We want an insulated water bottle for people who commute, train and sit at a desk: you drink through a straw with the bottle upright, and the lid pops open at a press of a button, all with one hand. Plan on 300,000 a year. It should hold at least 500 mL, and 400 mL of ice-cold water with 100 g of ice must still be under 10 °C after six hours in a 25 °C room. It has to drop into an 80 mm car cup holder, stand no taller than 280 mm when shut, and weigh under 400 g empty. People must be able to fill it with 30 mm ice cubes.

The lid has to swing at least 110 degrees by itself, clear of the nose. The button should need no more than 15 N, but at least 1.5 mm of thumb travel, so that it doesn't go off at a touch. In a bag the lid must stay shut even if something leans on the button, and the bottle mustn't drip on its side. People will knock the open lid: it should take 10 N at its edge. It also needs something to carry it by, at least 25 mm wide inside for two fingers, that takes a 40 N jerk. Still, cold drinks only. The parts that the drink runs through must come out by hand for washing in water up to 60 °C, and everything must suit food contact.

Between our works and regular suppliers we can get moulding in plastics and rubber, machining, casting, presswork, deep drawing, roll forming, extrusion, wirework and springs, glass, laser and ultrasonic welding, furnace work, plating, printing and painting. Nobody has a hydroforming press or unscrewing mould cores.

---

**How much heat may get in**

I start with the cold, because it fixes the wall. Melting 100 g of ice takes 33 kJ and warming 500 g of water by 10 °C takes 21 kJ: 54 kJ in six hours, or 2.5 W. About half a watt will creep down the steel from the mouth, so walls and lid may pass 2 W.

Foam is the simple choice. At 0.025 W/mK, over some 0.047 m² and 25 K, 2 W asks for 15 mm of it. Inside an 80 mm circle that leaves a 50 mm bore, and under a 55 mm lid at the full 280 mm height it holds about 410 mL. That is too little, so I take two steel walls with a vacuum between them.

The body is 73 mm across, with 0.4 mm walls in 304 stainless. The liner is 66.4 mm outside, which leaves a 2.9 mm gap, or 2.3 mm at the liner's seam. Its 65.6 mm bore gives 34 cm², and the bottle holds 600 mL to the foot of the neck; I rate it at 590. The mouth is 49.8 mm clear, and a 30 mm cube measures 42 mm corner to corner.

Outside air pushes on the shell with 1 bar. A cylinder of this size buckles at about 0.92·E·(t/R)^2.5/(L/R) = 4.7 bar, which leaves room for dents. A flat 0.4 mm floor would bulge and yield, so both floors are dished.

**Getting a 66 mm liner behind a 50 mm mouth**

The liner can't enter from the top, so the shell is open at the foot and gets a separate bottom. A necked tube would need hydroforming, which we lack. I deep draw shell and liner neck first and trim them open. Waist, thread and foot spigot are rolled into the shell on a split mandrel before the liner goes in. The liner's floor is also a separate cup, so that the punch can come out at the wide end. Every seam is a lap of about 3 mm, which locates the thin edges for laser welding.

The gap is pumped out through a 1.2 mm hole in the outer bottom. A bought solder-glass bead melts over it at 500 °C, and a bought getter takes up later gas. A steel cap covers the seal. Powder coat follows, with the neck left bare.

**A lid that washes**

The neck carries a round thread, 55 mm across with a 4 mm pitch. Without unscrewing cores, the lid's thread must strip off its core. The collar is too stiff for that, with its lugs and housing. A plain PP ring stretches the 3.7% that a 1 mm thread asks, so the thread is a separate sleeve, welded ultrasonically into the collar.

The drink's path sits in a clear copolyester carrier that slides into the collar from below. A D-shaped window keys it. The silicone spout buttons through its port, and an 8 mm PP straw with a 6 mm bore pushes into the spout and ends 4 mm above the floor. The mouth gasket is 3 mm thick and squeezed by 0.6 mm, or 20%. It also keeps the carrier in: a soft fin on its edge overlaps a bead in the sleeve by 0.45 mm, while the rigid flange clears that bead by 0.65 mm. A push on the spout folds the fin and brings carrier, gasket, spout and straw out together.

Air comes in by a 2 mm vent behind the spout. Shutting the cover presses a silicone plug on the vent and a cone into the spout's outlet. The vent opens first, at about 2 degrees, and the spout at about 3.

**Latch and bag lock**

A sliding button, 19 mm tall in a pocket 6.7 mm deep, would cock when pressed at its edge. I use a rocker on a 2 mm pin: the thumb pushes the lower half, and a hook on the upper half swings off the cover's catch. The hook overlaps the catch by 1.8 mm and bears just in front of the pin, so pulling the cover up tightens it.

For the bag, a slide that blocks the button would still trust that 1.8 mm hook. A bail that swings over the cover's hood holds the cover itself. It turns on the ends of the button pin and clicks over a small crest.

**Hinge**

A 2.5 mm steel pin carries cover and loop, and a torsion spring sits on a bush round it. The spring is 0.5 mm wire, about seven turns at 5.1 mm mean diameter: 5.2 N·mm per radian. Closing through 142 degrees adds 13 N·mm, against some 5 N·mm from the cover's weight. The loop sits between the lugs, so carrying loads run through the pin into the collar and bypass the latch.

**Making and assembling it**

Collar, sleeve, cover, button, bail and loop are PP mouldings; side pins or slides form the cross holes. The carrier is moulded along one pull, so that no split line crosses the gasket's seat. Spout, plug and gasket are moulded silicone with the flash off the sealing faces. The straw is extruded and cut, the pins are cut and knurled wire, and the springs are coiled.

The liner gets its bottom, then goes into the shell from below and is welded at the mouth. The outer bottom follows with its getter, then furnace, cap and coat. On the lid, the sleeve is welded in first; spring, button and bail go on with their pin; then cover spring, loop and cover with the hinge pin. Carrier, spout and gasket snap in from below, and the straw comes last.

**Check against the brief**

- Capacity: met, 600 mL.
- Under 10 °C after six hours: to be tested. The mouth leaks about 0.5 W and radiation adds perhaps as much; the lid's share is unknown.
- Cup holder: met, about 73 mm with the coat. Loop and button stand above the holder.
- Height: met, 250 mm shut with the loop down. Mass: met, 358 g.
- 30 mm ice cubes: met.
- Opening by itself: met, 142 degrees, and clear of the nose: level with the spout's tip, the cover stands some 50 mm behind it. It is held there by a little spring wind and its own weight, so it sags if the bottle is tipped far.
- Button force: to be tested. I estimate 37 to 45 N·mm about the pin, or 7 to 9 N at the thumb rest.
- Button travel: met as drawn, 1.6 mm, but not yet with tolerances. A hook that overlaps by 1.1 mm, with the rest 3.4 mm below the pin, would let go after about 0.6 mm at the thumb, and the bail guards only the bag case. So the hook overlaps by 1.8 mm and is clear after 15.3 degrees. The rest lies 5.2 mm below the pin and 5.9 mm in front of it, and moves 5.2 × sin 15.3° + 5.9 × (1 − cos 15.3°) = 1.4 + 0.2 = 1.6 mm. The button swings 20 degrees in all, which leaves the hook 0.5 mm for play and moulding tolerances. An overlap 0.1 mm short already brings the travel under 1.5 mm, so the overlap must grow by its tolerance before release.
- Staying shut with the button pressed: met by the bail. With 0.25 mm of play over the hood and half as much on each side of the pin, the cover can rise at most 0.4 mm at the latch, and the vent opens only at 2 mm. The bail's click needs a wear test.
- No drip on its side: to be tested.
- 10 N on the open cover: to be tested. At 69 mm this is 690 N·mm, or about 12 MPa in each lug's 6 mm neck if solid; the right lug is hollow for the spring, and I expect up to 18 MPa against a yield near 30.
- Carrying: the loop is 29 mm wide inside, met. At 40 N its far bar, taken as simply supported, sees about 24 MPa. The near bar is hollowed to fold against the lugs, so the jerk is to be tested.
- Washing: missed by tight, dry sets. I estimate 20 to 30 N to push the carrier out, but a tight, dry set could need over 80 N, too much for some hands. The fin must be thinned until such a set also comes out at 30 N, yet still holds the carrier. The 60 °C itself is met: copolyester softens near 80 °C or above, PP and silicone higher.
- Food contact: all materials have suitable grades; migration is to be tested.
- 300,000 a year: not shown yet. Every piece we make is pressed, moulded, extruded or formed from wire, which suits the number, but cavities, welding times and furnace loads have to be worked out for it.

Other points stay open. The open vent drips if the bottle is upset; it needs a slit valve, unless the buyer agrees to the drip. A warm or fizzy drink can spit, because the cover passes the vent's lead in milliseconds. So can a cold one that warms in the shut bottle: the lead must grow, or the cover be slowed. Hot tea would scald, whether it spits or is sipped. The brief rules it out, so the cover is marked "Cold, still drinks only", as straw bottles usually are. The mark is pad printed on the crown, which is flamed first so that the ink holds on PP; its wear in washing is to be tested. The vent plug is held only by its barbs, whose pull-off force has to be tested, and the cover's swing is undamped.

The model that follows doesn't have the thinner fin yet; its thickness has to be settled on trial mouldings.

design.py (build123d, millimetres) builds the pieces and their assembly, and ends with product, the parts list, where each made piece names the folder of its shop programs. Its other words: bodies: what moves as one, the first standing still; joins: how the copies of a body hold; joints: a tree, each at 0 in the pose drawn; after: joints that move first; holds_by: the pair that keeps a setting, or hand, or load; stops: copies that meet at the end of a range; springs: their two ends; order: each copy with the way it comes from, and how far; show: about six seconds of the product at work; comes_out: pulls right out; carries: the load of its use; yearly: how many are made in a year; spec: the ratings, loads, sizes and flows of such a product; lead: screwed in along its way.

FILE: design.py
"""Vacuum bottle of 590 mL with a push-button straw lid. The button faces -y, the hinge lies along x."""
from math import cos, radians, sin, tan

from build123d import *


# Steel body; heights from the floor
BODY_R, FOOT_R, SHOULDER_Z, SHOULDER_R = 36.5, 5, 181, 17
WAIST, BEAD, NECK_Z = (28.8, 188), (35, 191.4), 194.4  # corners, before they are rounded
SHEET, NECK_R, MOUTH_R, RIM_Z = 0.4, 26.25, 25.3, 209
LAP = 3  # at each seam one wall nests in the other
FOOT_SEAM_Z = 8  # the weld fills this seam and is ground flush under the coat; its bead is left out
THREAD_D, PITCH, THREAD_Z, TURNS, RIDGE_R, RUN_OUT = 55, 4, 197, 1.625, 1.25, 0.125  # round neck thread; RUN_OUT: turns at each end
LINER_R, SEAM_Z, FLOOR_Z, FLOOR_R, DISH, DISH_R = 33.2, 28, 8, 8, 4.5, 100  # both floors are dished against the air's pressure
RECESS_R, FLAT_R, RECESS_Z, DIMPLE_R, DIMPLE_Z, PUMP_HOLE = 28.5, 14.5, 3.2, 5, 4.4, 1.2
CAP_R, GETTER_D, GETTER_H, GETTER_X = 13, 6, 2, 9.5

# Collar; heights from its lower edge
LID_Z, WALL, DRAFT, PLAY, TIGHT = 194.5, 2, 1, 0.25, 0.08
COLLAR_R, EDGE, DECK_Z, SLOPE = 31.25, 0.8, 24.4, 5
DECK = Plane((0, 0, DECK_Z), (1, 0, 0), (0, -sin(radians(SLOPE)), cos(radians(SLOPE))))
RING_R, RING_H, RING_WALL, WINDOW_R, WINDOW_Y = 25.3, 2.3, 1.5, 20.8, 17.5
GRIP_FROM, GRIP_Z, GRIP_MARGIN, GRIP_DEPTH = 31, 3.4, 2.8, 0.3
COLUMNS, COLUMN_ANGLE, ROWS, ROW, LATTICE_Z, DASH = 14, 8.3, 4, 4.6, 4.5, 0.5
BORE_R, REBATE_R, REBATE_H, SLEEVE_H, SHEAR = 29.25, 29.9, 1.3, 15.8, 0.15  # the thread sleeve's seat; SHEAR: what its weld melts, a side
ROOT_R, CREST_R, CREST_W, FLANK = 27.85, 26.85, 0.6, 35  # its thread
TOOTH_Z = THREAD_Z - LID_Z - CREST_W / 2 - RIDGE_R / cos(radians(FLANK)) + (CREST_R + RIDGE_R - THREAD_D / 2) * tan(radians(FLANK))  # its flank bears under the neck's ridge

# Gasket, carrier, spout and straw
GASKET_R, GASKET_BORE, GASKET_T, SQUEEZE, FIN_R, FIN_T = 26.2, 23.3, 3, 0.6, 27.3, 0.6
FIN_Z = 2.4  # its fin droops like a barb, and so springs out above the sleeve's bead as the carrier seats
FLANGE_R, SKIRT_H, CARRIER_WALL, CARRIER_PLAY = 26.2, 4, 1.6, 0.15  # the folded fin passes between flange and bead
FLANGE_Z = RIM_Z - LID_Z + GASKET_T - SQUEEZE
SEAT_Z = FLANGE_Z + WALL
CARRIER_TOP = DECK.offset(RING_H - 0.2)
SPOUT_Y, SPOUT_R, TIP_Y, TIP_R, TIP_Z, OUTLET_R = -4, 10.2, -8, 6.5, 52.6, 2.8
CUP_R, CUP_H, STRAW_Y, STRAW_TOP, CHANNEL_R = 11.8, 4.3, -6, 38, 3.3
SPOUT_FOOT, PORT = (Plane(CARRIER_TOP * Pos(0, y)) for y in (SPOUT_Y, STRAW_Y))
TIP = Plane((0, TIP_Y, TIP_Z), (1, 0, 0), DECK.z_dir)
PORT_R, BRIM_R, BRIM_H, NIP = 6.5, 7.7, 3, 0.4  # the port lies off the ring wall's middle, so the spout buttons in one way only
HOLLOW_R, HOLLOW_H, SKIN = 4.2, 2.8, 0.7  # a hollow in the spout's tip leaves a soft lip round the outlet
THROAT = Plane(TIP * Pos(0, 1.55, -SKIN))  # the channel's upper end
STRAW_D, STRAW_WALL, STRAW_GAP, STRETCH = 8, 1, 4, 0.3  # STRETCH: of silicone on its seats, a side
STRAW_Z = FLOOR_Z + SHEET + STRAW_GAP
STRAW_L = LID_Z + STRAW_TOP - STRAW_Z
VENT_Y, POST_R, POST_Z, PLUG_R = 12.2, 4, 30.9, 3.2
VENT_D, VENT_Z, STEM_R, STEM_L = 2, 26.8, 2.3, 6
PINCH = 0.6  # of the vent plug; it lifts off at 1.7 degrees of the cover, before the spout opens
STOPPER = (4.3, 1.9), (3.2, OUTLET_R), (-2.5, 5.1)  # the cover's angle, and its cone's radius in the outlet: the spout stays shut to 3.2 degrees

# Hinge, cover and loop
HINGE = Vector(0, 31.5, 32.5)
OPEN, KNUCKLE_R, SILL_Z, HINGE_PIN_D, HINGE_PIN_L = 142, 4.1, 29.7, 2.5, 28
LUG_IN, LUG_OUT, EAR_IN, EAR_OUT, BUSH_R = 5.2, 10, 10.8, 14.4, 1.95
LUG_FACE = Plane(HINGE + (LUG_IN, 0, 0), z_dir=(1, -tan(radians(DRAFT)), -tan(radians(DRAFT))))
COVER_R, COVER_TAPER, LIP, LIP_H = 29.8, 4, 0.7, 1.5
DOME_R, DOME_Y, DOME_Z, DOME_FLANK = 27, -7.5, 55.5, 41
STOP_ANGLE, STOP_R, BUTTRESS_Y, BUTTRESS_H = 30, 6.2, 1.3, 22  # from the hinge
LOOP_W, LOOP_L, NEAR_CORNER, FAR_CORNER, LOOP_START, LOOP_BAND, LOOP_T = 34, 39, 15, 11.5, 8.5, 4.6, 5
HANG, FOLDED, RAISED = 50, 72, 130  # as it stands and folded, below the level; raised, above it
WIRE, COIL_R, COILS, COIL_PITCH, FOOT, FOOT_ANGLE, ARM, ARM_ANGLE = 0.5, 2.55, 7, 0.52, 3.5, 230, 7.5, 65
COIL_ANGLE = 360 * COILS + FOOT_ANGLE - ARM_ANGLE - OPEN
COIL_L = COIL_PITCH * COIL_ANGLE / 360
FOOT_TIP, ARM_TIP = Vector(COIL_R, -FOOT, 0), Vector(COIL_R, ARM, COIL_L).rotate(Axis.Z, COIL_ANGLE)

# Latch
PIVOT = Vector(0, -33, 14.5)
BUTTON_PIN_D, BUTTON_PIN_L, PRESS = 2, 24.8, 20
HOUSING_W, HOUSING_H, HOUSING_CORNER, FACE_Y = 19, 23.8, 8.2, -37
POCKET_W, POCKET_H, POCKET_CORNER, POCKET_Y = 15, 20.8, 6.4, -30.3
BUTTON_W, BUTTON_H, BUTTON_CORNER, BUTTON_RISE, BUTTON_BACK = 14, 19, 6, 0.5, -35.4
RIBS, RIB_PITCH, RIB_W, RIB_H, THUMB_R, THUMB_H, THUMB_DROP = 10, 1.2, 0.6, 0.5, 1.8, 1.4, 5.2
CATCH_Z, CATCH_Y, CATCH_W, ENGAGE, GUIDE_X, GUIDE_T, LEAD_IN = 21, -34.5, 4.2, 1.8, 5.7, 1.6, 1  # ENGAGE and THUMB_DROP set the thumb's travel
LIFT = 0.3  # room for the hook to snap in; the seals then lift the cover against it
STEM_Y = CATCH_Y + ENGAGE + 0.2
CHEEK_X, WEB_X, WEB_T, PEG_R, PEG_H = 5.8, 3.5, 1.4, 1.65, 1.2  # the spring's pegs meet under a hard push
SPRING_D, SPRING_WIRE, SPRING_DROP, SPRING_FREE = 4.4, 0.4, 6, 7
SPRING_L = POCKET_Y - BUTTON_BACK
BAIL_GAP, BAIL_REACH, BAIL_BAND, BAIL_EYE = 19.6, 13, 2.6, 2.5
BAIL_HOLE, LOCKED, CLICK, CLICK_ANGLE = BUTTON_PIN_D + PLAY, 184, 0.15, 82

BASE = (Align.CENTER, Align.CENTER, Align.MIN)
CUT, ASIDE = Mode.SUBTRACT, Mode.PRIVATE


def polar(r, angle):
    """A point in a side view; the angle rises from the front over the top."""
    return Vector(-r * cos(radians(angle)), r * sin(radians(angle)))


def side(x, through=(0, 0, 0)):
    return Plane.YZ.shift_origin((0, *tuple(through)[1:])).offset(x)


def front(y, drop=0):
    """Faces the user, level with the button pin."""
    return Plane((0, y, PIVOT.Z - drop), (1, 0, 0), (0, -1, 0))


def tube(d, wall, length):
    with BuildPart() as piece:
        Cylinder(d / 2, length, align=BASE)
        Hole(d / 2 - wall)
    return piece.part


def pin(d, length):
    with BuildPart() as piece:
        Cylinder(d / 2, length)
        chamfer(piece.edges().filter_by(GeomType.CIRCLE), 0.25)
    return piece.part


def sheet(corners, radii):
    """A round sheet-metal wall from the corners of its outer face, listed upward."""
    with BuildPart() as wall:
        with BuildSketch(Plane.XZ):
            with BuildLine():
                FilletPolyline(*corners, radius=radii)
                offset(amount=SHEET, side=Side.LEFT)
            make_face()
        revolve(axis=Axis.Z)
    return wall.part


def coil(r, z, turns, fade):
    """A right-hand helix that passes +x at height z, between two numbers of turns; over each run-out its radius changes by fade."""
    steps = round(32 * (turns[1] - turns[0]))
    points = []
    for k in range(steps + 1):
        out = max(0, 1 - min(k, steps - k) / 32 / RUN_OUT)
        turn = turns[0] + k / 32
        points.append(Vector(r + fade * out**2, 0, z + PITCH * turn).rotate(Axis.Z, 360 * turn))
    return Edge.make_spline(points)


def ridge(section_r):
    """The neck's thread; both ends sink into the wall."""
    path = coil(THREAD_D / 2 - RIDGE_R, THREAD_Z, (0, TURNS), -RIDGE_R - SHEET - 0.2)
    with BuildPart() as thread:
        with BuildSketch(Plane(path @ 0, z_dir=path % 0)):
            Circle(section_r)
        sweep(path=path)
    return thread.part


SPIGOT = [(BODY_R - 2 * SHEET, FOOT_SEAM_Z - LAP - 1), (BODY_R - SHEET, FOOT_SEAM_Z - LAP + 0.5), (BODY_R - SHEET, FOOT_SEAM_Z), (BODY_R, FOOT_SEAM_Z + SHEET)]
NECK = [(NECK_R, NECK_Z), (NECK_R, RIM_Z - LAP - 1.2), (MOUTH_R + SHEET, RIM_Z - LAP), (MOUTH_R + SHEET, RIM_Z)]
SHELL = [*SPIGOT, (BODY_R, SHOULDER_Z), WAIST, BEAD, *NECK], [1.5, 0.1, 0.5, SHOULDER_R, 1.5, 1.9, 1.5, 1.2, 0.8]
LINER = [(LINER_R, SEAM_Z), (LINER_R, SHOULDER_Z - 1.5), (MOUTH_R, WAIST[1] - 2), (MOUTH_R, RIM_Z)], [14, 4]
LINER_BOTTOM = ([(0, FLOOR_Z), (12, FLOOR_Z), (LINER_R, FLOOR_Z + DISH), (LINER_R, SEAM_Z - 1.2), (LINER_R + SHEET, SEAM_Z - 0.2), (LINER_R + SHEET, SEAM_Z + LAP),
                 (LINER_R + 1.5 * SHEET, SEAM_Z + LAP + 0.8)], [DISH_R, FLOOR_R, 0.8, 1.2, 1.2])
OUTER_BOTTOM = ([(PUMP_HOLE / 2, DIMPLE_Z), (DIMPLE_R / 2, DIMPLE_Z), (DIMPLE_R, RECESS_Z), (FLAT_R, RECESS_Z), (RECESS_R, 0), (BODY_R, 0), (BODY_R, FOOT_SEAM_Z)],
                [1.5, 2, 4, 4, FOOT_R])


def make_shell():
    """The mouth steps in to grip the liner's neck; the foot steps in to a spigot for the outer bottom."""
    with BuildPart() as shell:
        add(ridge(RIDGE_R))
        Cylinder(NECK_R - SHEET / 2, RIM_Z, align=BASE, rotation=(0, 0, 90), mode=CUT)
        add(sheet(*SHELL).rotate(Axis.Z, 90))
        add(ridge(RIDGE_R - SHEET), mode=CUT)
    return shell.part


def make_liner():
    return sheet(*LINER)


def make_liner_bottom():  # its flared socket takes the liner's end down to a step
    return sheet(*LINER_BOTTOM)


def make_outer_bottom():
    return sheet(*OUTER_BOTTOM)


def make_base_cap():
    with BuildPart() as cap:
        Cylinder(CAP_R, SHEET, align=BASE)
    return cap.part


def make_getter():
    with BuildPart() as getter:
        Cylinder(GETTER_D / 2, GETTER_H, align=BASE)
    return getter.part


def make_seal():  # solder glass, as melted over the pump-out hole
    with BuildPart() as seal:
        Cylinder(PUMP_HOLE / 2, SHEET, align=BASE)
        with BuildSketch():
            Circle(DIMPLE_R / 2 - 0.5)
        extrude(amount=-2 * SHEET)
    return seal.part


def window(inset, z=SEAT_Z):
    """The D-shaped opening that keys the carrier to the collar."""
    with BuildPart() as prism:
        with BuildSketch(Plane.XY.offset(z)) as outline:
            Circle(WINDOW_R - inset)
            split(bisect_by=Plane.XZ.offset(inset - WINDOW_Y))
            fillet(outline.vertices().group_by(Axis.Y)[-1], 3 - inset)
        extrude(amount=15, taper=DRAFT)
    return prism.part


def grip():
    """Two sunk panels, with a lattice of dashes left standing."""
    def spot(column, row):
        return Vector(COLLAR_R * sin(radians((column - COLUMNS) / 2 * COLUMN_ANGLE)), LATTICE_Z + row / 2 * ROW)

    def top(y):
        return DECK_Z - GRIP_MARGIN + y * tan(radians(SLOPE))

    dashes = []
    for i in range(2 * COLUMNS):
        for j in range(2 * ROWS):
            a, b = spot(i, j + (i + j + 1) % 2), spot(i + 1, j + (i + j) % 2)
            if max(a.Y, b.Y) < top(a.X):
                across, gap = (b - a).normalized().rotate(Axis.Z, 90) * DASH / 2, (b - a) / 6
                dashes.append(Face(Wire.make_polygon([a + gap - across, b - gap - across, b - gap + across, a + gap + across])))
    half = COLLAR_R * cos(radians(GRIP_FROM))
    with BuildPart() as panels:
        with BuildSketch(Plane.YZ) as panel:
            Polygon((-half, GRIP_Z), (half, GRIP_Z), (half, top(half)), (-half, top(-half)), align=None)
            fillet(panel.vertices(), 2.5)
            add(dashes, mode=CUT)
        extrude(amount=COLLAR_R + 1, both=True)
        Cylinder(COLLAR_R - GRIP_DEPTH, 80, rotation=(0, 0, 90), mode=CUT)
        with BuildSketch():  # the panels end square to the wall, without a feather edge
            with PolarLocations(0, 2):
                Polygon((0, 0), polar(40, 90.3 + GRIP_FROM), polar(40, 89.7 - GRIP_FROM), align=None)
        extrude(amount=40, mode=CUT)
    return panels.part


def arch(inset=0):
    """The oval round the button: the collar's housing below the deck, the cover's hood above."""
    with BuildPart() as oval:
        with BuildSketch(front(FACE_Y)):
            RectangleRounded(HOUSING_W - 2 * inset, HOUSING_H - 2 * inset, HOUSING_CORNER - inset)
        extrude(amount=-10)
        fillet(oval.faces().sort_by(Axis.Y)[0].edges(), 0.5)
    return oval.part


def pocket():
    with BuildPart() as room:
        with BuildSketch(front(FACE_Y)):
            RectangleRounded(POCKET_W, POCKET_H, POCKET_CORNER)
        extrude(amount=FACE_Y - POCKET_Y, taper=DRAFT / 2)
    return room.part


def under_ring(inset, z=SEAT_Z):  # the room inside the carrier's seat
    with BuildPart() as room:
        with BuildSketch(Plane.XY.offset(z)):
            Circle(RING_R - RING_WALL - inset)
        extrude(amount=15, taper=DRAFT)
        split(bisect_by=DECK.offset(RING_H - WALL - inset), keep=Keep.BOTTOM)
    return room.part


def collar_room():  # the ring's wall runs on downward as the carrier's seat
    with BuildPart() as room:
        with BuildSketch():
            Circle(BORE_R)
        extrude(amount=30, taper=DRAFT)
        split(bisect_by=DECK.offset(-WALL), keep=Keep.BOTTOM)
        fillet(room.faces().sort_by(Axis.Z)[-1].edges(), 0.6)
        with BuildSketch(Plane.XY.offset(SEAT_Z)):
            Circle(RING_R)
        extrude(amount=10, taper=-DRAFT, mode=CUT)
        add(under_ring(0))
        Cylinder(REBATE_R, REBATE_H, align=BASE)
    return room.part


def lug_outline():
    """About the hinge axis: the knuckle, a shoulder that stops the open cover, and a buttress down the collar's back."""
    with BuildSketch() as outline:
        with BuildLine():
            stop = polar(STOP_R, STOP_ANGLE + OPEN)
            back = RadiusArc(stop, polar(STOP_R, 235), STOP_R)
            FilletPolyline(back @ 1, (BUTTRESS_Y, -6.2), (BUTTRESS_Y, -BUTTRESS_H / 2 - 1), (-2.2, -BUTTRESS_H), radius=2)
            Polyline((-2.2, -BUTTRESS_H), (-KNUCKLE_R - 1.5, -7.5), (-KNUCKLE_R - 1.5, -5.9))
            RadiusArc((-KNUCKLE_R - 1.5, -5.9), (-KNUCKLE_R, -3.6), -2.5)
            Polyline((-KNUCKLE_R, -3.6), (-KNUCKLE_R, 0), stop / 2, stop)
        make_face()
        Circle(KNUCKLE_R)
    return outline.sketch


def make_collar():
    with BuildPart() as collar:
        Cylinder(COLLAR_R, 40, align=BASE, rotation=(0, 0, 90))
        split(bisect_by=DECK, keep=Keep.BOTTOM)
        fillet(collar.faces().filter_by(GeomType.PLANE).edges(), EDGE)
        with BuildSketch(DECK):
            Circle(RING_R)
        extrude(amount=RING_H, taper=SLOPE + DRAFT)
        fillet(collar.faces().sort_by(Axis.Z)[-1].edges(), RING_WALL)
        # Button housing, with the spring's peg and the pin's holes
        add(split(arch(), DECK, Keep.BOTTOM, mode=ASIDE))
        add(pocket(), mode=CUT)
        with BuildSketch(front(POCKET_Y, SPRING_DROP)):
            Circle(PEG_R)
        extrude(amount=PEG_H, taper=10)
        with BuildSketch(side(0, PIVOT)):
            Circle((BUTTON_PIN_D - TIGHT) / 2)
        extrude(amount=HOUSING_W, both=True, mode=CUT)
        # Hinge lugs
        with BuildSketch(side(LUG_OUT, HINGE)):
            add(lug_outline())
        lug = split(extrude(amount=-LUG_OUT, mode=ASIDE), LUG_FACE, mode=ASIDE)
        add([lug, lug.mirror(Plane.YZ)])
        # Room for the cover spring and its fixed leg
        with BuildSketch(side(LUG_OUT, HINGE)):
            Circle(COIL_R + WIRE / 2 + 0.2)
            with Locations(Location(polar(COIL_R + WIRE / 2, FOOT_ANGLE), 90 - FOOT_ANGLE)):
                Rectangle(FOOT + 0.3, 2 * WIRE, align=(Align.MIN, Align.MAX))
        extrude(amount=-COIL_L, mode=CUT)
        # Bushes that centre the cover between its ears; the right one carries the coil
        with BuildSketch(side(LUG_IN + PLAY, HINGE)):
            Circle(BUSH_R)
        mirror(extrude(amount=EAR_IN - LUG_IN - 2 * PLAY), Plane.YZ)
        for reach, d in ((-EAR_IN, HINGE_PIN_D - TIGHT), (EAR_IN, HINGE_PIN_D)):  # the pin is tight in the solid lug only
            with BuildSketch(side(0, HINGE)):
                Circle(d / 2)
            extrude(amount=reach, mode=CUT)
        add([collar_room(), window(0)], mode=CUT)
        add(grip(), mode=CUT)
    return collar.part


def make_sleeve():
    """The lid's thread, moulded as a plain ring that strips off its core."""
    with BuildPart() as sleeve:
        with BuildSketch(Plane.XZ):  # a rim for the weld, and at the top a bead that keeps the gasket
            foot, top = (BORE_R - z * tan(radians(DRAFT)) for z in (REBATE_H, SLEEVE_H))
            bead = (CREST_R + 0.5, SLEEVE_H), (CREST_R, SLEEVE_H - 0.4), (CREST_R + 0.04, SLEEVE_H - 1), (ROOT_R - 0.2, SLEEVE_H - 2)
            Polygon((ROOT_R, 0), (REBATE_R + SHEAR, 0), (REBATE_R + SHEAR, REBATE_H - 0.3), (REBATE_R - SHEAR, REBATE_H), (foot, REBATE_H), (top, SLEEVE_H), *bead, align=None)
        revolve(axis=Axis.Z)
        depth = ROOT_R - CREST_R + 0.1
        path = coil(CREST_R, TOOTH_Z, (RUN_OUT, 2 - RUN_OUT), depth)
        with BuildSketch(Plane.XZ.rotated((0, 0, 360 * RUN_OUT)).shift_origin(path @ 0)):
            root = CREST_W / 2 + depth * tan(radians(FLANK))
            Polygon((0, CREST_W / 2), (0.04, -CREST_W / 2), (depth, -root), (depth, root), align=None)
        sweep(path=path, binormal=Pos(0, 0, 1) * path)
    return sleeve.part


def dome(inset):
    """The cover's bowl. Its roof is a sphere over the spout's tip, and runs out in a cone."""
    centre = Vector(0, DOME_Y, DOME_Z - DOME_R)
    with BuildPart() as bowl:
        with BuildSketch(Plane.YZ.shift_origin(centre)):
            with BuildLine():
                crown = CenterArc((0, 0), DOME_R - inset, 90, -DOME_FLANK)
                flank = PolarLine(crown @ 1, 40, -DOME_FLANK)
                Polyline(flank @ 1, (0, (flank @ 1).Y), crown @ 0)
            make_face()
        revolve(axis=Axis(centre, (0, 0, 1)))
        lean = tan(radians(COVER_TAPER))
        Cone(COVER_R - inset + DECK_Z * lean, COVER_R - inset - (60 - DECK_Z) * lean, 60, align=BASE, mode=Mode.INTERSECT)
        fillet(bowl.faces().filter_by(GeomType.CONE).sort_by(Axis.Z)[0].edges().filter_by(GeomType.BSPLINE), 2.8 - inset)
    return bowl.part


def between_faces(half):
    """The room between two drafted faces of the cover's ears, half from the middle at the hinge."""
    with BuildPart() as room:
        with BuildSketch(Plane.XZ.shift_origin((0, 0, HINGE.Z))):
            Trapezoid(2 * half + 20 * tan(radians(DRAFT)), 20, 90 - DRAFT)
        extrude(amount=-40)
    return room.part


def ribs(root, places, thickness, profile):
    """Drafted ribs that stand on the root plane, cut to a side profile."""
    with BuildPart() as row:
        with BuildSketch(root):
            with Locations(*((x, 0) for x in places)):
                Rectangle(thickness, 24)
        extrude(amount=-9, taper=DRAFT)
        extrude(profile, 20, both=True, mode=Mode.INTERSECT)
    return row.part

def make_cover():
    """As it lies when shut."""
    with BuildPart() as cover:
        add(dome(0))
        with BuildSketch(DECK):
            Circle(COVER_R + LIP)
        extrude(amount=LIP_H, taper=SLOPE + DRAFT)
        add(arch())
        add(pocket(), mode=CUT)
        # Hinge ears
        with BuildSketch(side(EAR_IN, HINGE)):
            with BuildLine():
                eye = CenterArc((0, 0), KNUCKLE_R, 102, -172)
                Polyline(eye @ 1, eye @ 1 + eye % 1 * 10, eye @ 0 - eye % 0 * 7.3, eye @ 0)
            make_face()
        ear = (extrude(amount=5, both=True, mode=ASIDE) & between_faces(EAR_OUT)) - between_faces(EAR_IN)
        ear = ear.solid().fillet(0.5, ear.faces().sort_by(Axis.X)[-1].edges())
        add([ear, ear.mirror(Plane.YZ)])
        add(dome(WALL), mode=CUT)
        split(bisect_by=DECK, keep=Keep.TOP)
        # Sill between the ears; its top lands on the lugs' shoulders
        back, low, heel = -KNUCKLE_R - PLAY, SILL_Z - HINGE.Z, polar(STOP_R + 0.8, STOP_ANGLE)
        with BuildSketch(side(0, HINGE)):
            Polygon((-9, -8), (5, -8), (5, 5), (back - 1, 5), (back - 1, low), (-9, low), align=None)
        add(extrude(amount=20, both=True, mode=ASIDE) & between_faces(EAR_IN), mode=CUT)
        with BuildSketch(side(0, HINGE)):
            Polygon((back - 0.1, low), (back, -back * tan(radians(STOP_ANGLE))), heel, (heel.X - WALL, heel.Y), (back - WALL - 0.1, 1), (back - WALL, low), align=None)
        extrude(amount=EAR_IN + 0.5, both=True)
        with BuildSketch(side(0, HINGE)):
            Circle((HINGE_PIN_D + PLAY) / 2)
        extrude(amount=EAR_OUT + 1, both=True, mode=CUT)
        # Slotted seat for the spring's moving leg
        with BuildSketch(side(0, HINGE), mode=ASIDE) as seat:
            Polygon((back - 1, low), (back - 1, 1), (-10, 3.2), (-9.5, low + 0.8), (-8.7, low), align=None)
        add(ribs(Plane((0, HINGE.Y, HINGE.Z + KNUCKLE_R)), [LUG_OUT], 2.8, seat.sketch))
        with BuildSketch(side(EAR_IN - 2 * WIRE, HINGE)):
            with Locations(Location(polar(COIL_R + WIRE / 2, ARM_ANGLE), 270 - ARM_ANGLE)):
                Rectangle(10, 4, align=(Align.MIN, Align.MIN))
        add(extrude(amount=WALL, mode=ASIDE) & between_faces(EAR_IN), mode=CUT)
        # Catch with its lead-in, between two guides that find the button's pocket
        rear, tail, top = POCKET_Y - PLAY, CATCH_Z - 2.7, CATCH_Z + 4.3
        root = [(rear - 0.1, tail), (rear, CATCH_Z + 0.8), (rear + 1.5, CATCH_Z + 1.3), (rear + 1.5, top)]
        with BuildSketch(side(0), mode=ASIDE) as catch:
            Polygon(*root, (STEM_Y, top), (STEM_Y, CATCH_Z), (CATCH_Y, CATCH_Z), (CATCH_Y, CATCH_Z - 0.5), (STEM_Y + 0.4, tail), align=None)
        add(ribs(Plane((0, rear, top)), [0], CATCH_W, catch.sketch))
        with BuildSketch(side(0), mode=ASIDE) as guide:
            Polygon(*root, (CATCH_Y - 0.1, top), (CATCH_Y, tail + 1.7), (STEM_Y + 0.4, tail), align=None)
        with BuildSketch(Plane.XZ.shift_origin((0, 0, tail)), mode=ASIDE) as wedge:  # their outer tips slope, to centre the cover
            tips = GUIDE_X + GUIDE_T / 2 - LEAD_IN
            Polygon((-tips, 0), (tips, 0), (tips + 5, 9), (-tips - 5, 9), align=None)
        add(ribs(Plane((0, rear, top)), (-GUIDE_X, GUIDE_X), GUIDE_T, guide.sketch) & arch(0.5) & extrude(wedge.sketch, 40, mode=ASIDE))
        # Land under the locked bail, behind a crest that stands CLICK + LIFT in the bail's way
        with BuildSketch(side(0, PIVOT)):
            land = BAIL_REACH - PLAY
            Polygon((4, land - 1.1), (4, land + 0.2), (-0.9, land), polar(BAIL_REACH + CLICK, CLICK_ANGLE), (-3.5, land - 0.8), (-3.5, land - 1.1), align=None)
        extrude(amount=WALL / 2, both=True)
        # Cored cone that folds the spout's lip in; it leans along the cover's arc, so as to enter the outlet centrally
        rings = [Pos(HINGE) * Rot(angle, 0, 0) * Pos(-HINGE) * TIP.location * Face(Wire.make_circle(r)) for angle, r in STOPPER]
        core = Pos(rings[0].center() - (0, 0, 1)) * Solid.make_cone(1.3, 1, 8)
        add((loft(rings, ruled=True, mode=ASIDE) - core) & dome(WALL - 0.5))
        # Cored post for the vent plug
        with BuildSketch(Plane((0, VENT_Y, POST_Z))):
            Circle(POST_R)
            Circle(STEM_R - TIGHT, mode=CUT)
        add(extrude(amount=22, taper=-DRAFT / 2, mode=ASIDE) & dome(WALL - 0.5))
    return cover.part


def make_loop():
    """About the hinge axis, lying along +y."""
    with BuildPart() as loop:
        with BuildLine() as path:
            x, far = LOOP_W / 2, LOOP_START + LOOP_L
            FilletPolyline((x, LOOP_START), (x, far), (-x, far), (-x, LOOP_START), radius=[NEAR_CORNER, FAR_CORNER, FAR_CORNER, NEAR_CORNER], close=True)
        with BuildSketch(side(0, (0, LOOP_START, 0))):
            RectangleRounded(LOOP_BAND, LOOP_T, 1.5)
        sweep(path=path.wire())
        with BuildSketch(Plane.YZ):  # hollowed to fold down on the lugs' buttresses
            add(lug_outline(), rotation=FOLDED)
        extrude(amount=LOOP_W, both=True, mode=CUT)
        with BuildSketch(Plane.YZ):
            Circle(KNUCKLE_R - 0.1)
            Rectangle(LOOP_START, LOOP_T - 1.6, align=(Align.MIN, Align.CENTER))
            Circle((HINGE_PIN_D + PLAY) / 2, mode=CUT)
        extrude(amount=LUG_IN - PLAY, both=True)
        fillet(loop.edges().filter_by(GeomType.CIRCLE).filter_by(lambda edge: abs(edge.radius - KNUCKLE_R + 0.1) < 0.01), 0.6)
    return loop.part


def make_button():
    with BuildPart() as button:
        with BuildSketch(front(BUTTON_BACK, -BUTTON_RISE)):
            RectangleRounded(BUTTON_W, BUTTON_H, BUTTON_CORNER)
        extrude(amount=BUTTON_BACK - FACE_Y + RIB_H, taper=DRAFT)
        # Upright ribs inside a rim; the middle four swell into a thumb rest
        with BuildSketch(front(FACE_Y, -BUTTON_RISE)):
            RectangleRounded(BUTTON_W - 1.4, BUTTON_H - 1.4, BUTTON_CORNER - 0.7)
            with GridLocations(RIB_PITCH, 0, RIBS, 1):
                Rectangle(RIB_W, BUTTON_H, mode=CUT)
        extrude(amount=RIB_H, mode=CUT)
        for x, width, height in [(0, 3 * RIB_PITCH, THUMB_H - RIB_H), *((k * RIB_PITCH, RIB_W, THUMB_H) for k in (-1.5, -0.5, 0.5, 1.5))]:
            with BuildSketch(side(x, (0, FACE_Y, PIVOT.Z - THUMB_DROP))):
                with BuildLine():
                    swell = ThreePointArc((0, THUMB_R + height), (-RIB_H - height, 0), (0, -THUMB_R - height))
                    Line(swell @ 0, swell @ 1)
                make_face()
            extrude(amount=width / 2, both=True)
        # Cheeks for the pin; their heels land on the collar when the button is pressed
        back, floor = BUTTON_BACK - PIVOT.Y, POCKET_Y - PIVOT.Y
        heel = [Vector(floor, z).rotate(Axis.Z, -PRESS) for z in (-4.5, -2.5)]
        with BuildSketch(side(0, PIVOT), mode=ASIDE) as cheek:
            Circle(floor - 0.4)
            Polygon((back, 2.5), (back, heel[0].Y - 0.3), *heel, (floor - 0.6, 0), (0, 2.2), align=None)
            Circle((BUTTON_PIN_D + PLAY) / 2, mode=CUT)
        add(ribs(front(BUTTON_BACK), (-CHEEK_X, CHEEK_X), 1.8, cheek.sketch))
        # Hook with its lead-in, two webs that stiffen the button and stop it at rest, and the spring's peg
        tip, under = CATCH_Y + ENGAGE - PIVOT.Y, CATCH_Z + LIFT - PIVOT.Z
        with BuildSketch(side(0, PIVOT)):
            Polygon((back, under), (tip, under), (tip, under + 0.4), (tip - 1.2, under + 1.8), (back, under + 1.9), align=None)
        extrude(amount=WEB_X + WEB_T / 2 + 0.1, both=True)
        with BuildSketch(side(0, PIVOT), mode=ASIDE) as web:
            Polygon((back, -7.5), (back + 1.1, -6.5), (back + 1.1, 1), (floor, 2), (floor, 3.6), (back + 1.1, under), (back, under), align=None)
        add(ribs(front(BUTTON_BACK), (-WEB_X, WEB_X), WEB_T, web.sketch))
        with BuildSketch(front(BUTTON_BACK, SPRING_DROP)):
            Circle(PEG_R)
        extrude(amount=-PEG_H, taper=10)
    return button.part


def make_bail():
    with BuildPart() as bail:
        with BuildSketch(front(PIVOT.Y)):
            RectangleRounded(BAIL_GAP + 2 * BAIL_BAND, 2 * (BAIL_REACH + BAIL_BAND), HOUSING_CORNER + BAIL_BAND)
            RectangleRounded(BAIL_GAP, 2 * BAIL_REACH, HOUSING_CORNER, mode=CUT)
        extrude(amount=BAIL_EYE, both=True, taper=DRAFT)
        fillet(bail.faces().sort_by(Axis.Y)[0].outer_wire().edges(), 0.7)
        with BuildSketch(side(0, PIVOT)):
            Circle(BAIL_EYE)
            Rectangle(2 * BAIL_EYE, 20, align=(Align.CENTER, Align.MAX))
            Circle(BAIL_HOLE / 2, mode=CUT)
        extrude(amount=20, both=True, mode=Mode.INTERSECT)
        Cylinder(COLLAR_R, 40, mode=CUT)
    return bail.part


def make_carrier():
    """It fills the collar's window and the room under it, passes the thread freely, and pushes out downward for washing."""
    with BuildPart() as carrier:
        add(window(CARRIER_PLAY))
        split(bisect_by=CARRIER_TOP, keep=Keep.BOTTOM)
        add(under_ring(CARRIER_PLAY))
        with BuildSketch(Plane.XZ):  # flange and skirt for the gasket
            low, skirt = FLANGE_Z - SKIRT_H, GASKET_BORE + STRETCH
            Polygon((0, SEAT_Z), (0, low), (skirt - 0.6, low), (skirt, low + 1), (skirt, FLANGE_Z), (FLANGE_R, FLANGE_Z), (FLANGE_R, FLANGE_Z + 0.8), (FLANGE_R - 0.7, SEAT_Z), align=None)
        revolve(axis=Axis.Z)
        # Ring wall round the spout
        with BuildSketch(Plane((0, SPOUT_FOOT.origin.Y, DECK_Z))):
            Circle(CUP_R)
            Circle(SPOUT_R + 0.2, mode=CUT)
        add(split(extrude(amount=10, taper=DRAFT, mode=ASIDE), CARRIER_TOP.offset(CUP_H), Keep.BOTTOM, mode=ASIDE))
        # Hollow in two steps, port for the spout, and vent
        inset = CARRIER_PLAY + CARRIER_WALL
        for hollow in (under_ring(inset, low), split(window(inset), CARRIER_TOP.offset(-WALL), Keep.BOTTOM, mode=ASIDE)):
            add(hollow.solid().fillet(0.6, hollow.faces().sort_by(Axis.Z)[-1].edges()), mode=CUT)
        with BuildSketch(PORT):
            Circle(PORT_R)
        extrude(amount=-2 * WALL, taper=SLOPE + DRAFT, mode=CUT)
        with Locations((0, VENT_Y, VENT_Z + WALL)):
            CounterBoreHole(VENT_D / 2, PLUG_R, WALL)
    return carrier.part


def make_spout():
    with BuildPart() as spout:
        with BuildSketch(SPOUT_FOOT):
            Circle(SPOUT_R)
        with BuildSketch(TIP):
            Circle(TIP_R)
        loft()
        fillet(spout.faces().sort_by(Axis.Z)[-1].edges(), 2.2)
        # Neck, and a brim whose nose enters the port; the straw inside keeps them from collapsing
        with BuildSketch(PORT):
            Circle(PORT_R + STRETCH)
        extrude(amount=-WALL, taper=SLOPE + DRAFT)
        with BuildSketch(PORT.offset(NIP - WALL)):
            Circle(BRIM_R)
        extrude(amount=-BRIM_H, taper=35)
        with BuildSketch(Plane((0, STRAW_Y, STRAW_TOP))):
            Circle(STRAW_D / 2 - STRETCH)
        extrude(amount=FLANGE_Z - STRAW_TOP, mode=CUT)
        chamfer(spout.faces().sort_by(Axis.Z)[0].inner_wires()[0].edges(), 0.6)
        # Channel, and the hollow and outlet in the tip
        for plane, r in ((Plane((0, STRAW_Y, STRAW_TOP)), CHANNEL_R), (THROAT, OUTLET_R)):
            with BuildSketch(plane):
                Circle(r)
        loft(mode=CUT)
        with BuildSketch(TIP.offset(-SKIN)):
            Circle(HOLLOW_R)
        extrude(amount=-HOLLOW_H, taper=30, mode=CUT)
        with BuildSketch(TIP):
            Circle(OUTLET_R)
        extrude(amount=-SKIN, mode=CUT)
    return spout.part


def make_plug():
    with BuildPart() as plug:
        with BuildSketch():
            Circle(PLUG_R)
        extrude(amount=VENT_Z - PINCH - POST_Z, taper=4)
        fillet(plug.edges().sort_by(Axis.Z)[0], 1.5)
        Cylinder(STEM_R, STEM_L / 2, align=BASE)  # a stem with two barbs
        with Locations((0, 0, STEM_L / 3), (0, 0, 2 * STEM_L / 3)):
            Cone(STEM_R + STRETCH, STEM_R - STRETCH, STEM_L / 3, align=BASE)
    return plug.part


def make_gasket():  # its fin lodges over the sleeve's bead, and so keeps the carrier in
    with BuildPart() as gasket:
        with BuildSketch(Plane.XZ):
            Polygon((GASKET_BORE, 0), (GASKET_R, 0), (GASKET_R, GASKET_T - FIN_T), (FIN_R - 0.1, FIN_Z - 0.3), (FIN_R, FIN_Z), (GASKET_R, GASKET_T), (GASKET_BORE, GASKET_T), align=None)
        revolve(axis=Axis.Z)
    return gasket.part


def make_straw():
    return tube(STRAW_D, STRAW_WALL, STRAW_L)


def make_button_spring():
    return tube(SPRING_D, SPRING_WIRE, SPRING_L)


def make_hinge_pin():
    return pin(HINGE_PIN_D, HINGE_PIN_L)


def make_button_pin():
    return pin(BUTTON_PIN_D, BUTTON_PIN_L)


def make_cover_spring():  # a torsion spring in the right lug
    with BuildPart() as spring:
        with BuildLine() as path:
            coil = Helix(COIL_PITCH, COIL_L, COIL_R)
            Line(FOOT_TIP, coil @ 0)
            Line(coil @ 1, ARM_TIP)
        with BuildSketch(Plane(FOOT_TIP, z_dir=(0, 1, 0))):
            Circle(WIRE / 2)
        sweep(path=path.wire())
    return spring.part


LID = Pos(0, 0, LID_Z)
AT_HINGE, AT_PIVOT = HINGE + (0, 0, LID_Z), PIVOT + (0, 0, LID_Z)
COVER = Pos(AT_HINGE) * Rot(-OPEN, 0, 0) * Pos(-HINGE)
COIL = Pos(AT_HINGE + ((LUG_OUT + EAR_IN) / 2 - COIL_L, 0, 0)) * Rot(0, 90, 0) * Rot(0, 0, 270 - FOOT_ANGLE)

if __name__ == "__main__":
    assembly = Compound(children=[
        Pos() * make_shell(),  # Shell-1
        Pos() * make_liner(),  # Liner-1
        Pos() * make_liner_bottom(),  # Liner bottom-1
        Pos() * make_outer_bottom(),  # Outer bottom-1
        Pos(GETTER_X, 0, RECESS_Z + SHEET) * make_getter(),  # Getter-1
        Pos(0, 0, DIMPLE_Z) * make_seal(),  # Vacuum seal-1
        Pos(0, 0, RECESS_Z - SHEET) * make_base_cap(),  # Base cap-1
        LID * make_collar(),  # Collar-1
        LID * make_sleeve(),  # Thread sleeve-1
        LID * make_carrier(),  # Spout carrier-1
        LID * make_spout(),  # Spout-1
        LID * Pos(0, 0, FLANGE_Z - GASKET_T) * make_gasket(),  # Gasket-1
        Pos(0, STRAW_Y, STRAW_Z) * make_straw(),  # Straw-1
        COVER * make_cover(),  # Cover-1
        COVER * Pos(0, VENT_Y, POST_Z) * make_plug(),  # Vent plug-1
        Pos(AT_HINGE) * Rot(-HANG, 0, 0) * make_loop(),  # Carry loop-1
        Pos(AT_HINGE) * Rot(0, 90, 0) * make_hinge_pin(),  # Hinge pin-1
        COIL * make_cover_spring(),  # Cover spring-1
        LID * make_button(),  # Button-1
        LID * front(POCKET_Y, SPRING_DROP).location * make_button_spring(),  # Button spring-1
        LID * make_bail(),  # Safety bail-1
        Pos(AT_PIVOT) * Rot(0, 90, 0) * make_button_pin(),  # Button pin-1
    ])

UP, DOWN, LEFT, RIGHT, FRONT = [0, 0, 1], [0, 0, -1], [-1, 0, 0], [1, 0, 0], [0, -1, 0]
NAVY, MINT, STEEL, SPRING_STEEL = "#262c42 plastic", "#86dcd2 paint", "stainless steel 304", "stainless spring steel 301"
INTAKE, DRY_SIDE = [0, STRAW_Y, STRAW_Z + 2], [CUP_R + 4, 0, LID_Z + STRAW_TOP]  # the dry side is the room under the cover, outside both seals
product = {
    "name": "Insulated bottle with push-button straw lid",
    "yearly": 300000,
    "pieces": {
        "Shell": {"folder": "shell", "material": STEEL, "finish": MINT},  # deep drawn, for want of a tube hydroformer
        "Liner": {"folder": "liner", "material": STEEL, "finish": "stainless steel"},
        "Liner bottom": {"folder": "liner_bottom", "material": STEEL, "finish": "stainless steel"},
        "Outer bottom": {"folder": "outer_bottom", "material": STEEL, "finish": MINT},
        "Base cap": {"folder": "base_cap", "material": STEEL, "finish": "stainless steel"},
        "Getter": {"bought": "zirconium getter in a stainless cup 6 x 2", "material": STEEL, "finish": "stainless steel", "grams": 0.3},  # the cup's metal
        "Vacuum seal": {"bought": "lead-free solder glass bead 4 mm, seals at 500 C", "material": "glass", "finish": "dark grey glass", "grams": 0.05},
        "Collar": {"folder": "collar", "material": "PP", "finish": NAVY},
        "Thread sleeve": {"folder": "sleeve", "material": "PP", "finish": NAVY},  # apart from the collar, for want of an unscrewing core
        "Spout carrier": {"folder": "carrier", "material": "copolyester", "finish": "clear"},
        "Spout": {"folder": "spout", "material": "silicone", "finish": "clear"},
        "Gasket": {"folder": "gasket", "material": "silicone", "finish": "white rubber"},
        "Straw": {"folder": "straw", "material": "PP", "finish": "white plastic"},
        "Cover": {"folder": "cover", "material": "PP", "finish": NAVY},  # its crown is flamed and pad printed "Cold, still drinks only"
        "Vent plug": {"folder": "plug", "material": "silicone", "finish": "#c5d2de rubber"},
        "Carry loop": {"folder": "loop", "material": "PP", "finish": NAVY},
        "Hinge pin": {"folder": "hinge_pin", "material": STEEL, "finish": "stainless steel"},
        "Cover spring": {"folder": "cover_spring", "material": SPRING_STEEL, "finish": "stainless steel"},
        "Button": {"folder": "button", "material": "PP", "finish": NAVY},
        "Button spring": {"folder": "button_spring", "material": SPRING_STEEL, "finish": "stainless steel"},
        "Safety bail": {"folder": "bail", "material": "PP", "finish": NAVY},
        "Button pin": {"folder": "button_pin", "material": STEEL, "finish": "stainless steel"},
    },
    "bodies": {
        "bottle": ["Shell-1"],
        "lid": ["Collar-1", "Thread sleeve-1", "Spout carrier-1", "Spout-1", "Gasket-1", "Straw-1", "Hinge pin-1", "Button pin-1", "Cover spring-1", "Button spring-1"],
        "cover": ["Cover-1", "Vent plug-1"], "loop": ["Carry loop-1"], "button": ["Button-1"], "bail": ["Safety bail-1"],
    },
    "joins": [
        ["Liner bottom-1", "Liner-1", "weld"], ["Liner-1", "Shell-1", "weld"], ["Outer bottom-1", "Shell-1", "weld"],  # laser seams
        ["Getter-1", "Outer bottom-1", "weld"], ["Base cap-1", "Outer bottom-1", "weld"],  # laser spots
        ["Vacuum seal-1", "Outer bottom-1", "solder"],  # the bead melts in the vacuum furnace
        ["Thread sleeve-1", "Collar-1", "weld"],  # an ultrasonic shear joint all round its rim, down to the rebate's step
        ["Gasket-1", "Thread sleeve-1", "snap"], ["Straw-1", "Spout-1", "press"], ["Vent plug-1", "Cover-1", "press"],
        ["Spout-1", "Spout carrier-1", "press"], ["Gasket-1", "Spout carrier-1", "press"],  # buttoned through the port, and stretched over the skirt
        ["Hinge pin-1", "Collar-1", "press"], ["Button pin-1", "Collar-1", "press"],  # knurled
    ],
    "joints": [
        {"name": "lid", "type": "screw", "on": "bottle", "moves": "lid", "at": [0, 0, LID_Z], "axis": UP, "pitch": PITCH, "range": [0, 1080], "comes_out": True,
         "holds_by": ["Gasket-1", "Shell-1"]},
        {"name": "cover", "type": "hinge", "on": "lid", "moves": "cover", "at": AT_HINGE, "axis": RIGHT, "range": [0, OPEN], "after": {"button": PRESS},
         "holds_by": ["Button-1", "Cover-1"]},  # on closing, the catch itself pushes the button aside
        {"name": "button", "type": "hinge", "on": "lid", "moves": "button", "at": AT_PIVOT, "axis": RIGHT, "range": [0, PRESS]},
        {"name": "bail", "type": "hinge", "on": "lid", "moves": "bail", "at": AT_PIVOT, "axis": LEFT, "range": [0, LOCKED], "after": {"cover": OPEN},
         "holds_by": ["Safety bail-1", "Cover-1"]},
        {"name": "loop", "type": "hinge", "on": "lid", "moves": "loop", "at": AT_HINGE, "axis": RIGHT, "range": [HANG - FOLDED, HANG + RAISED], "after": {"cover": OPEN},
         "holds_by": "posed"},  # it swings freely, and falls against the buttresses
    ],
    "stops": [
        {"joint": "cover", "at": 0, "between": ["Cover-1", "Collar-1"]}, {"joint": "cover", "at": OPEN, "between": ["Cover-1", "Collar-1"]},
        {"joint": "button", "at": 0, "between": ["Button-1", "Collar-1"]}, {"joint": "button", "at": PRESS, "between": ["Button-1", "Collar-1"]},
        {"joint": "bail", "at": 0, "between": ["Safety bail-1", "Collar-1"]}, {"joint": "bail", "at": LOCKED, "between": ["Safety bail-1", "Cover-1"]},
        {"joint": "loop", "at": HANG - FOLDED, "between": ["Carry loop-1", "Collar-1"]}, {"joint": "loop", "at": HANG + RAISED, "between": ["Carry loop-1", "Cover-1"]},
    ],
    "springs": [
        {"copy": "Cover spring-1", "from": ["lid", (COIL * Pos(FOOT_TIP)).position], "to": ["cover", (COIL * Pos(ARM_TIP)).position]},
        {"copy": "Button spring-1", "from": ["lid", [0, POCKET_Y, AT_PIVOT.Z - SPRING_DROP]], "to": ["button", [0, BUTTON_BACK, AT_PIVOT.Z - SPRING_DROP]]},
    ],

    "order": [
        {"group": "liner", "steps": [{"put": ["Liner-1"]}, {"put": ["Liner bottom-1"], "from": DOWN, "travel": 10}]},
        {"group": "bottom", "steps": [{"put": ["Outer bottom-1"]}, {"put": ["Getter-1"], "from": UP, "travel": 10}]},
        {"put": ["Shell-1"]},
        {"put": ["@liner"], "from": DOWN, "travel": 215},
        {"put": ["@bottom"], "from": DOWN, "travel": 15},
        {"put": ["Vacuum seal-1"], "from": DOWN, "travel": 10},
        {"put": ["Base cap-1"], "from": DOWN, "travel": 10},  # the body is then passivated and powder coated
        {"group": "cover", "steps": [{"put": ["Cover-1"]}, {"put": ["Vent plug-1"], "from": Vector(DOWN).rotate(Axis.X, -OPEN), "travel": 30}]},
        {"group": "spout", "steps": [{"put": ["Spout carrier-1"]}, {"put": ["Spout-1"], "from": UP, "travel": 20}, {"put": ["Gasket-1"], "from": DOWN, "travel": 10}]},
        {"group": "lid", "steps": [
            {"put": ["Collar-1"]},
            {"put": ["Thread sleeve-1"], "from": DOWN, "travel": 25},
            {"put": ["Button spring-1"], "from": FRONT, "travel": 15},
            {"put": ["Button-1"], "from": FRONT, "travel": 15},
            {"put": ["Safety bail-1"], "from": FRONT, "travel": 15},
            {"put": ["Button pin-1"], "from": LEFT, "travel": 45},
            {"put": ["Cover spring-1"], "from": RIGHT, "travel": 30},
            {"put": ["Carry loop-1"], "from": [0, 1, 0], "travel": 15},
            {"put": ["@cover"], "from": [0, 0.6, 0.8], "travel": 30},
            {"put": ["Hinge pin-1"], "from": LEFT, "travel": 45},
            {"put": ["@spout"], "from": DOWN, "travel": 60},  # pressed home by the gasket
            {"put": ["Straw-1"], "from": DOWN, "travel": 45}]},
        {"put": ["@lid"], "path": [[0, 0, 3 * PITCH], [0, 0, 200]], "lead": PITCH, "at": [0, 0, LID_Z]},
    ],
    "show": [
        {"move": {"cover": OPEN - 5}, "seconds": 0.9}, {"move": {"button": PRESS}, "seconds": 0.15}, {"move": {"cover": OPEN}, "seconds": 0.15},
        {"move": {"button": 0}, "seconds": 0.15}, {"move": {"bail": LOCKED, "loop": 150}, "seconds": 1}, {"move": {"bail": 0, "loop": HANG - FOLDED}, "seconds": 1},
        {"move": {"button": PRESS}, "seconds": 0.4}, {"move": {"cover": 0}, "seconds": 0.5}, {"move": {"button": 0}, "seconds": 0.2},
        {"move": {"lid": 1080}, "seconds": 1.2}, {"move": {"lid": 0, "loop": 0}, "seconds": 1.2},
    ],
    "carries": [{"on": ["Liner bottom-1"], "newtons": 6}],  # the drink; the pull on the loop stands under loads
    "spec": {
        "size": [2 * BODY_R, None, None], "grams": 358,
        "loads": [{"on": "Carry loop-1", "newtons": 50, "way": Vector(0, 1, 0).rotate(Axis.X, -HANG)}, {"in": "Liner-1", "bar": 1.2},
                  {"in": "Liner bottom-1", "bar": 1.2}, {"joint": "cover", "newtons": 15},
                  {"on": "Button-1", "newtons": 50, "way": [0, 1, 0], "at": [0, FACE_Y, AT_PIVOT.Z - THUMB_DROP]}],
        "flows": [
            {"of": "water", "bar": 0.2, "in": INTAKE, "out": [0, TIP_Y, LID_Z + TIP_Z - SKIN], "open": {"cover": 0}, "bore": 5},
            {"of": "water", "bar": 0.2, "in": INTAKE, "out": DRY_SIDE, "open": {"cover": OPEN - 8}, "shut": {"cover": OPEN}},
            {"of": "air", "bar": 0.2, "in": DRY_SIDE, "out": [0, VENT_Y, LID_Z + VENT_Z - 1.3], "open": {"cover": OPEN - 8}, "shut": {"cover": OPEN}, "bore": 1.5}],
    },
}
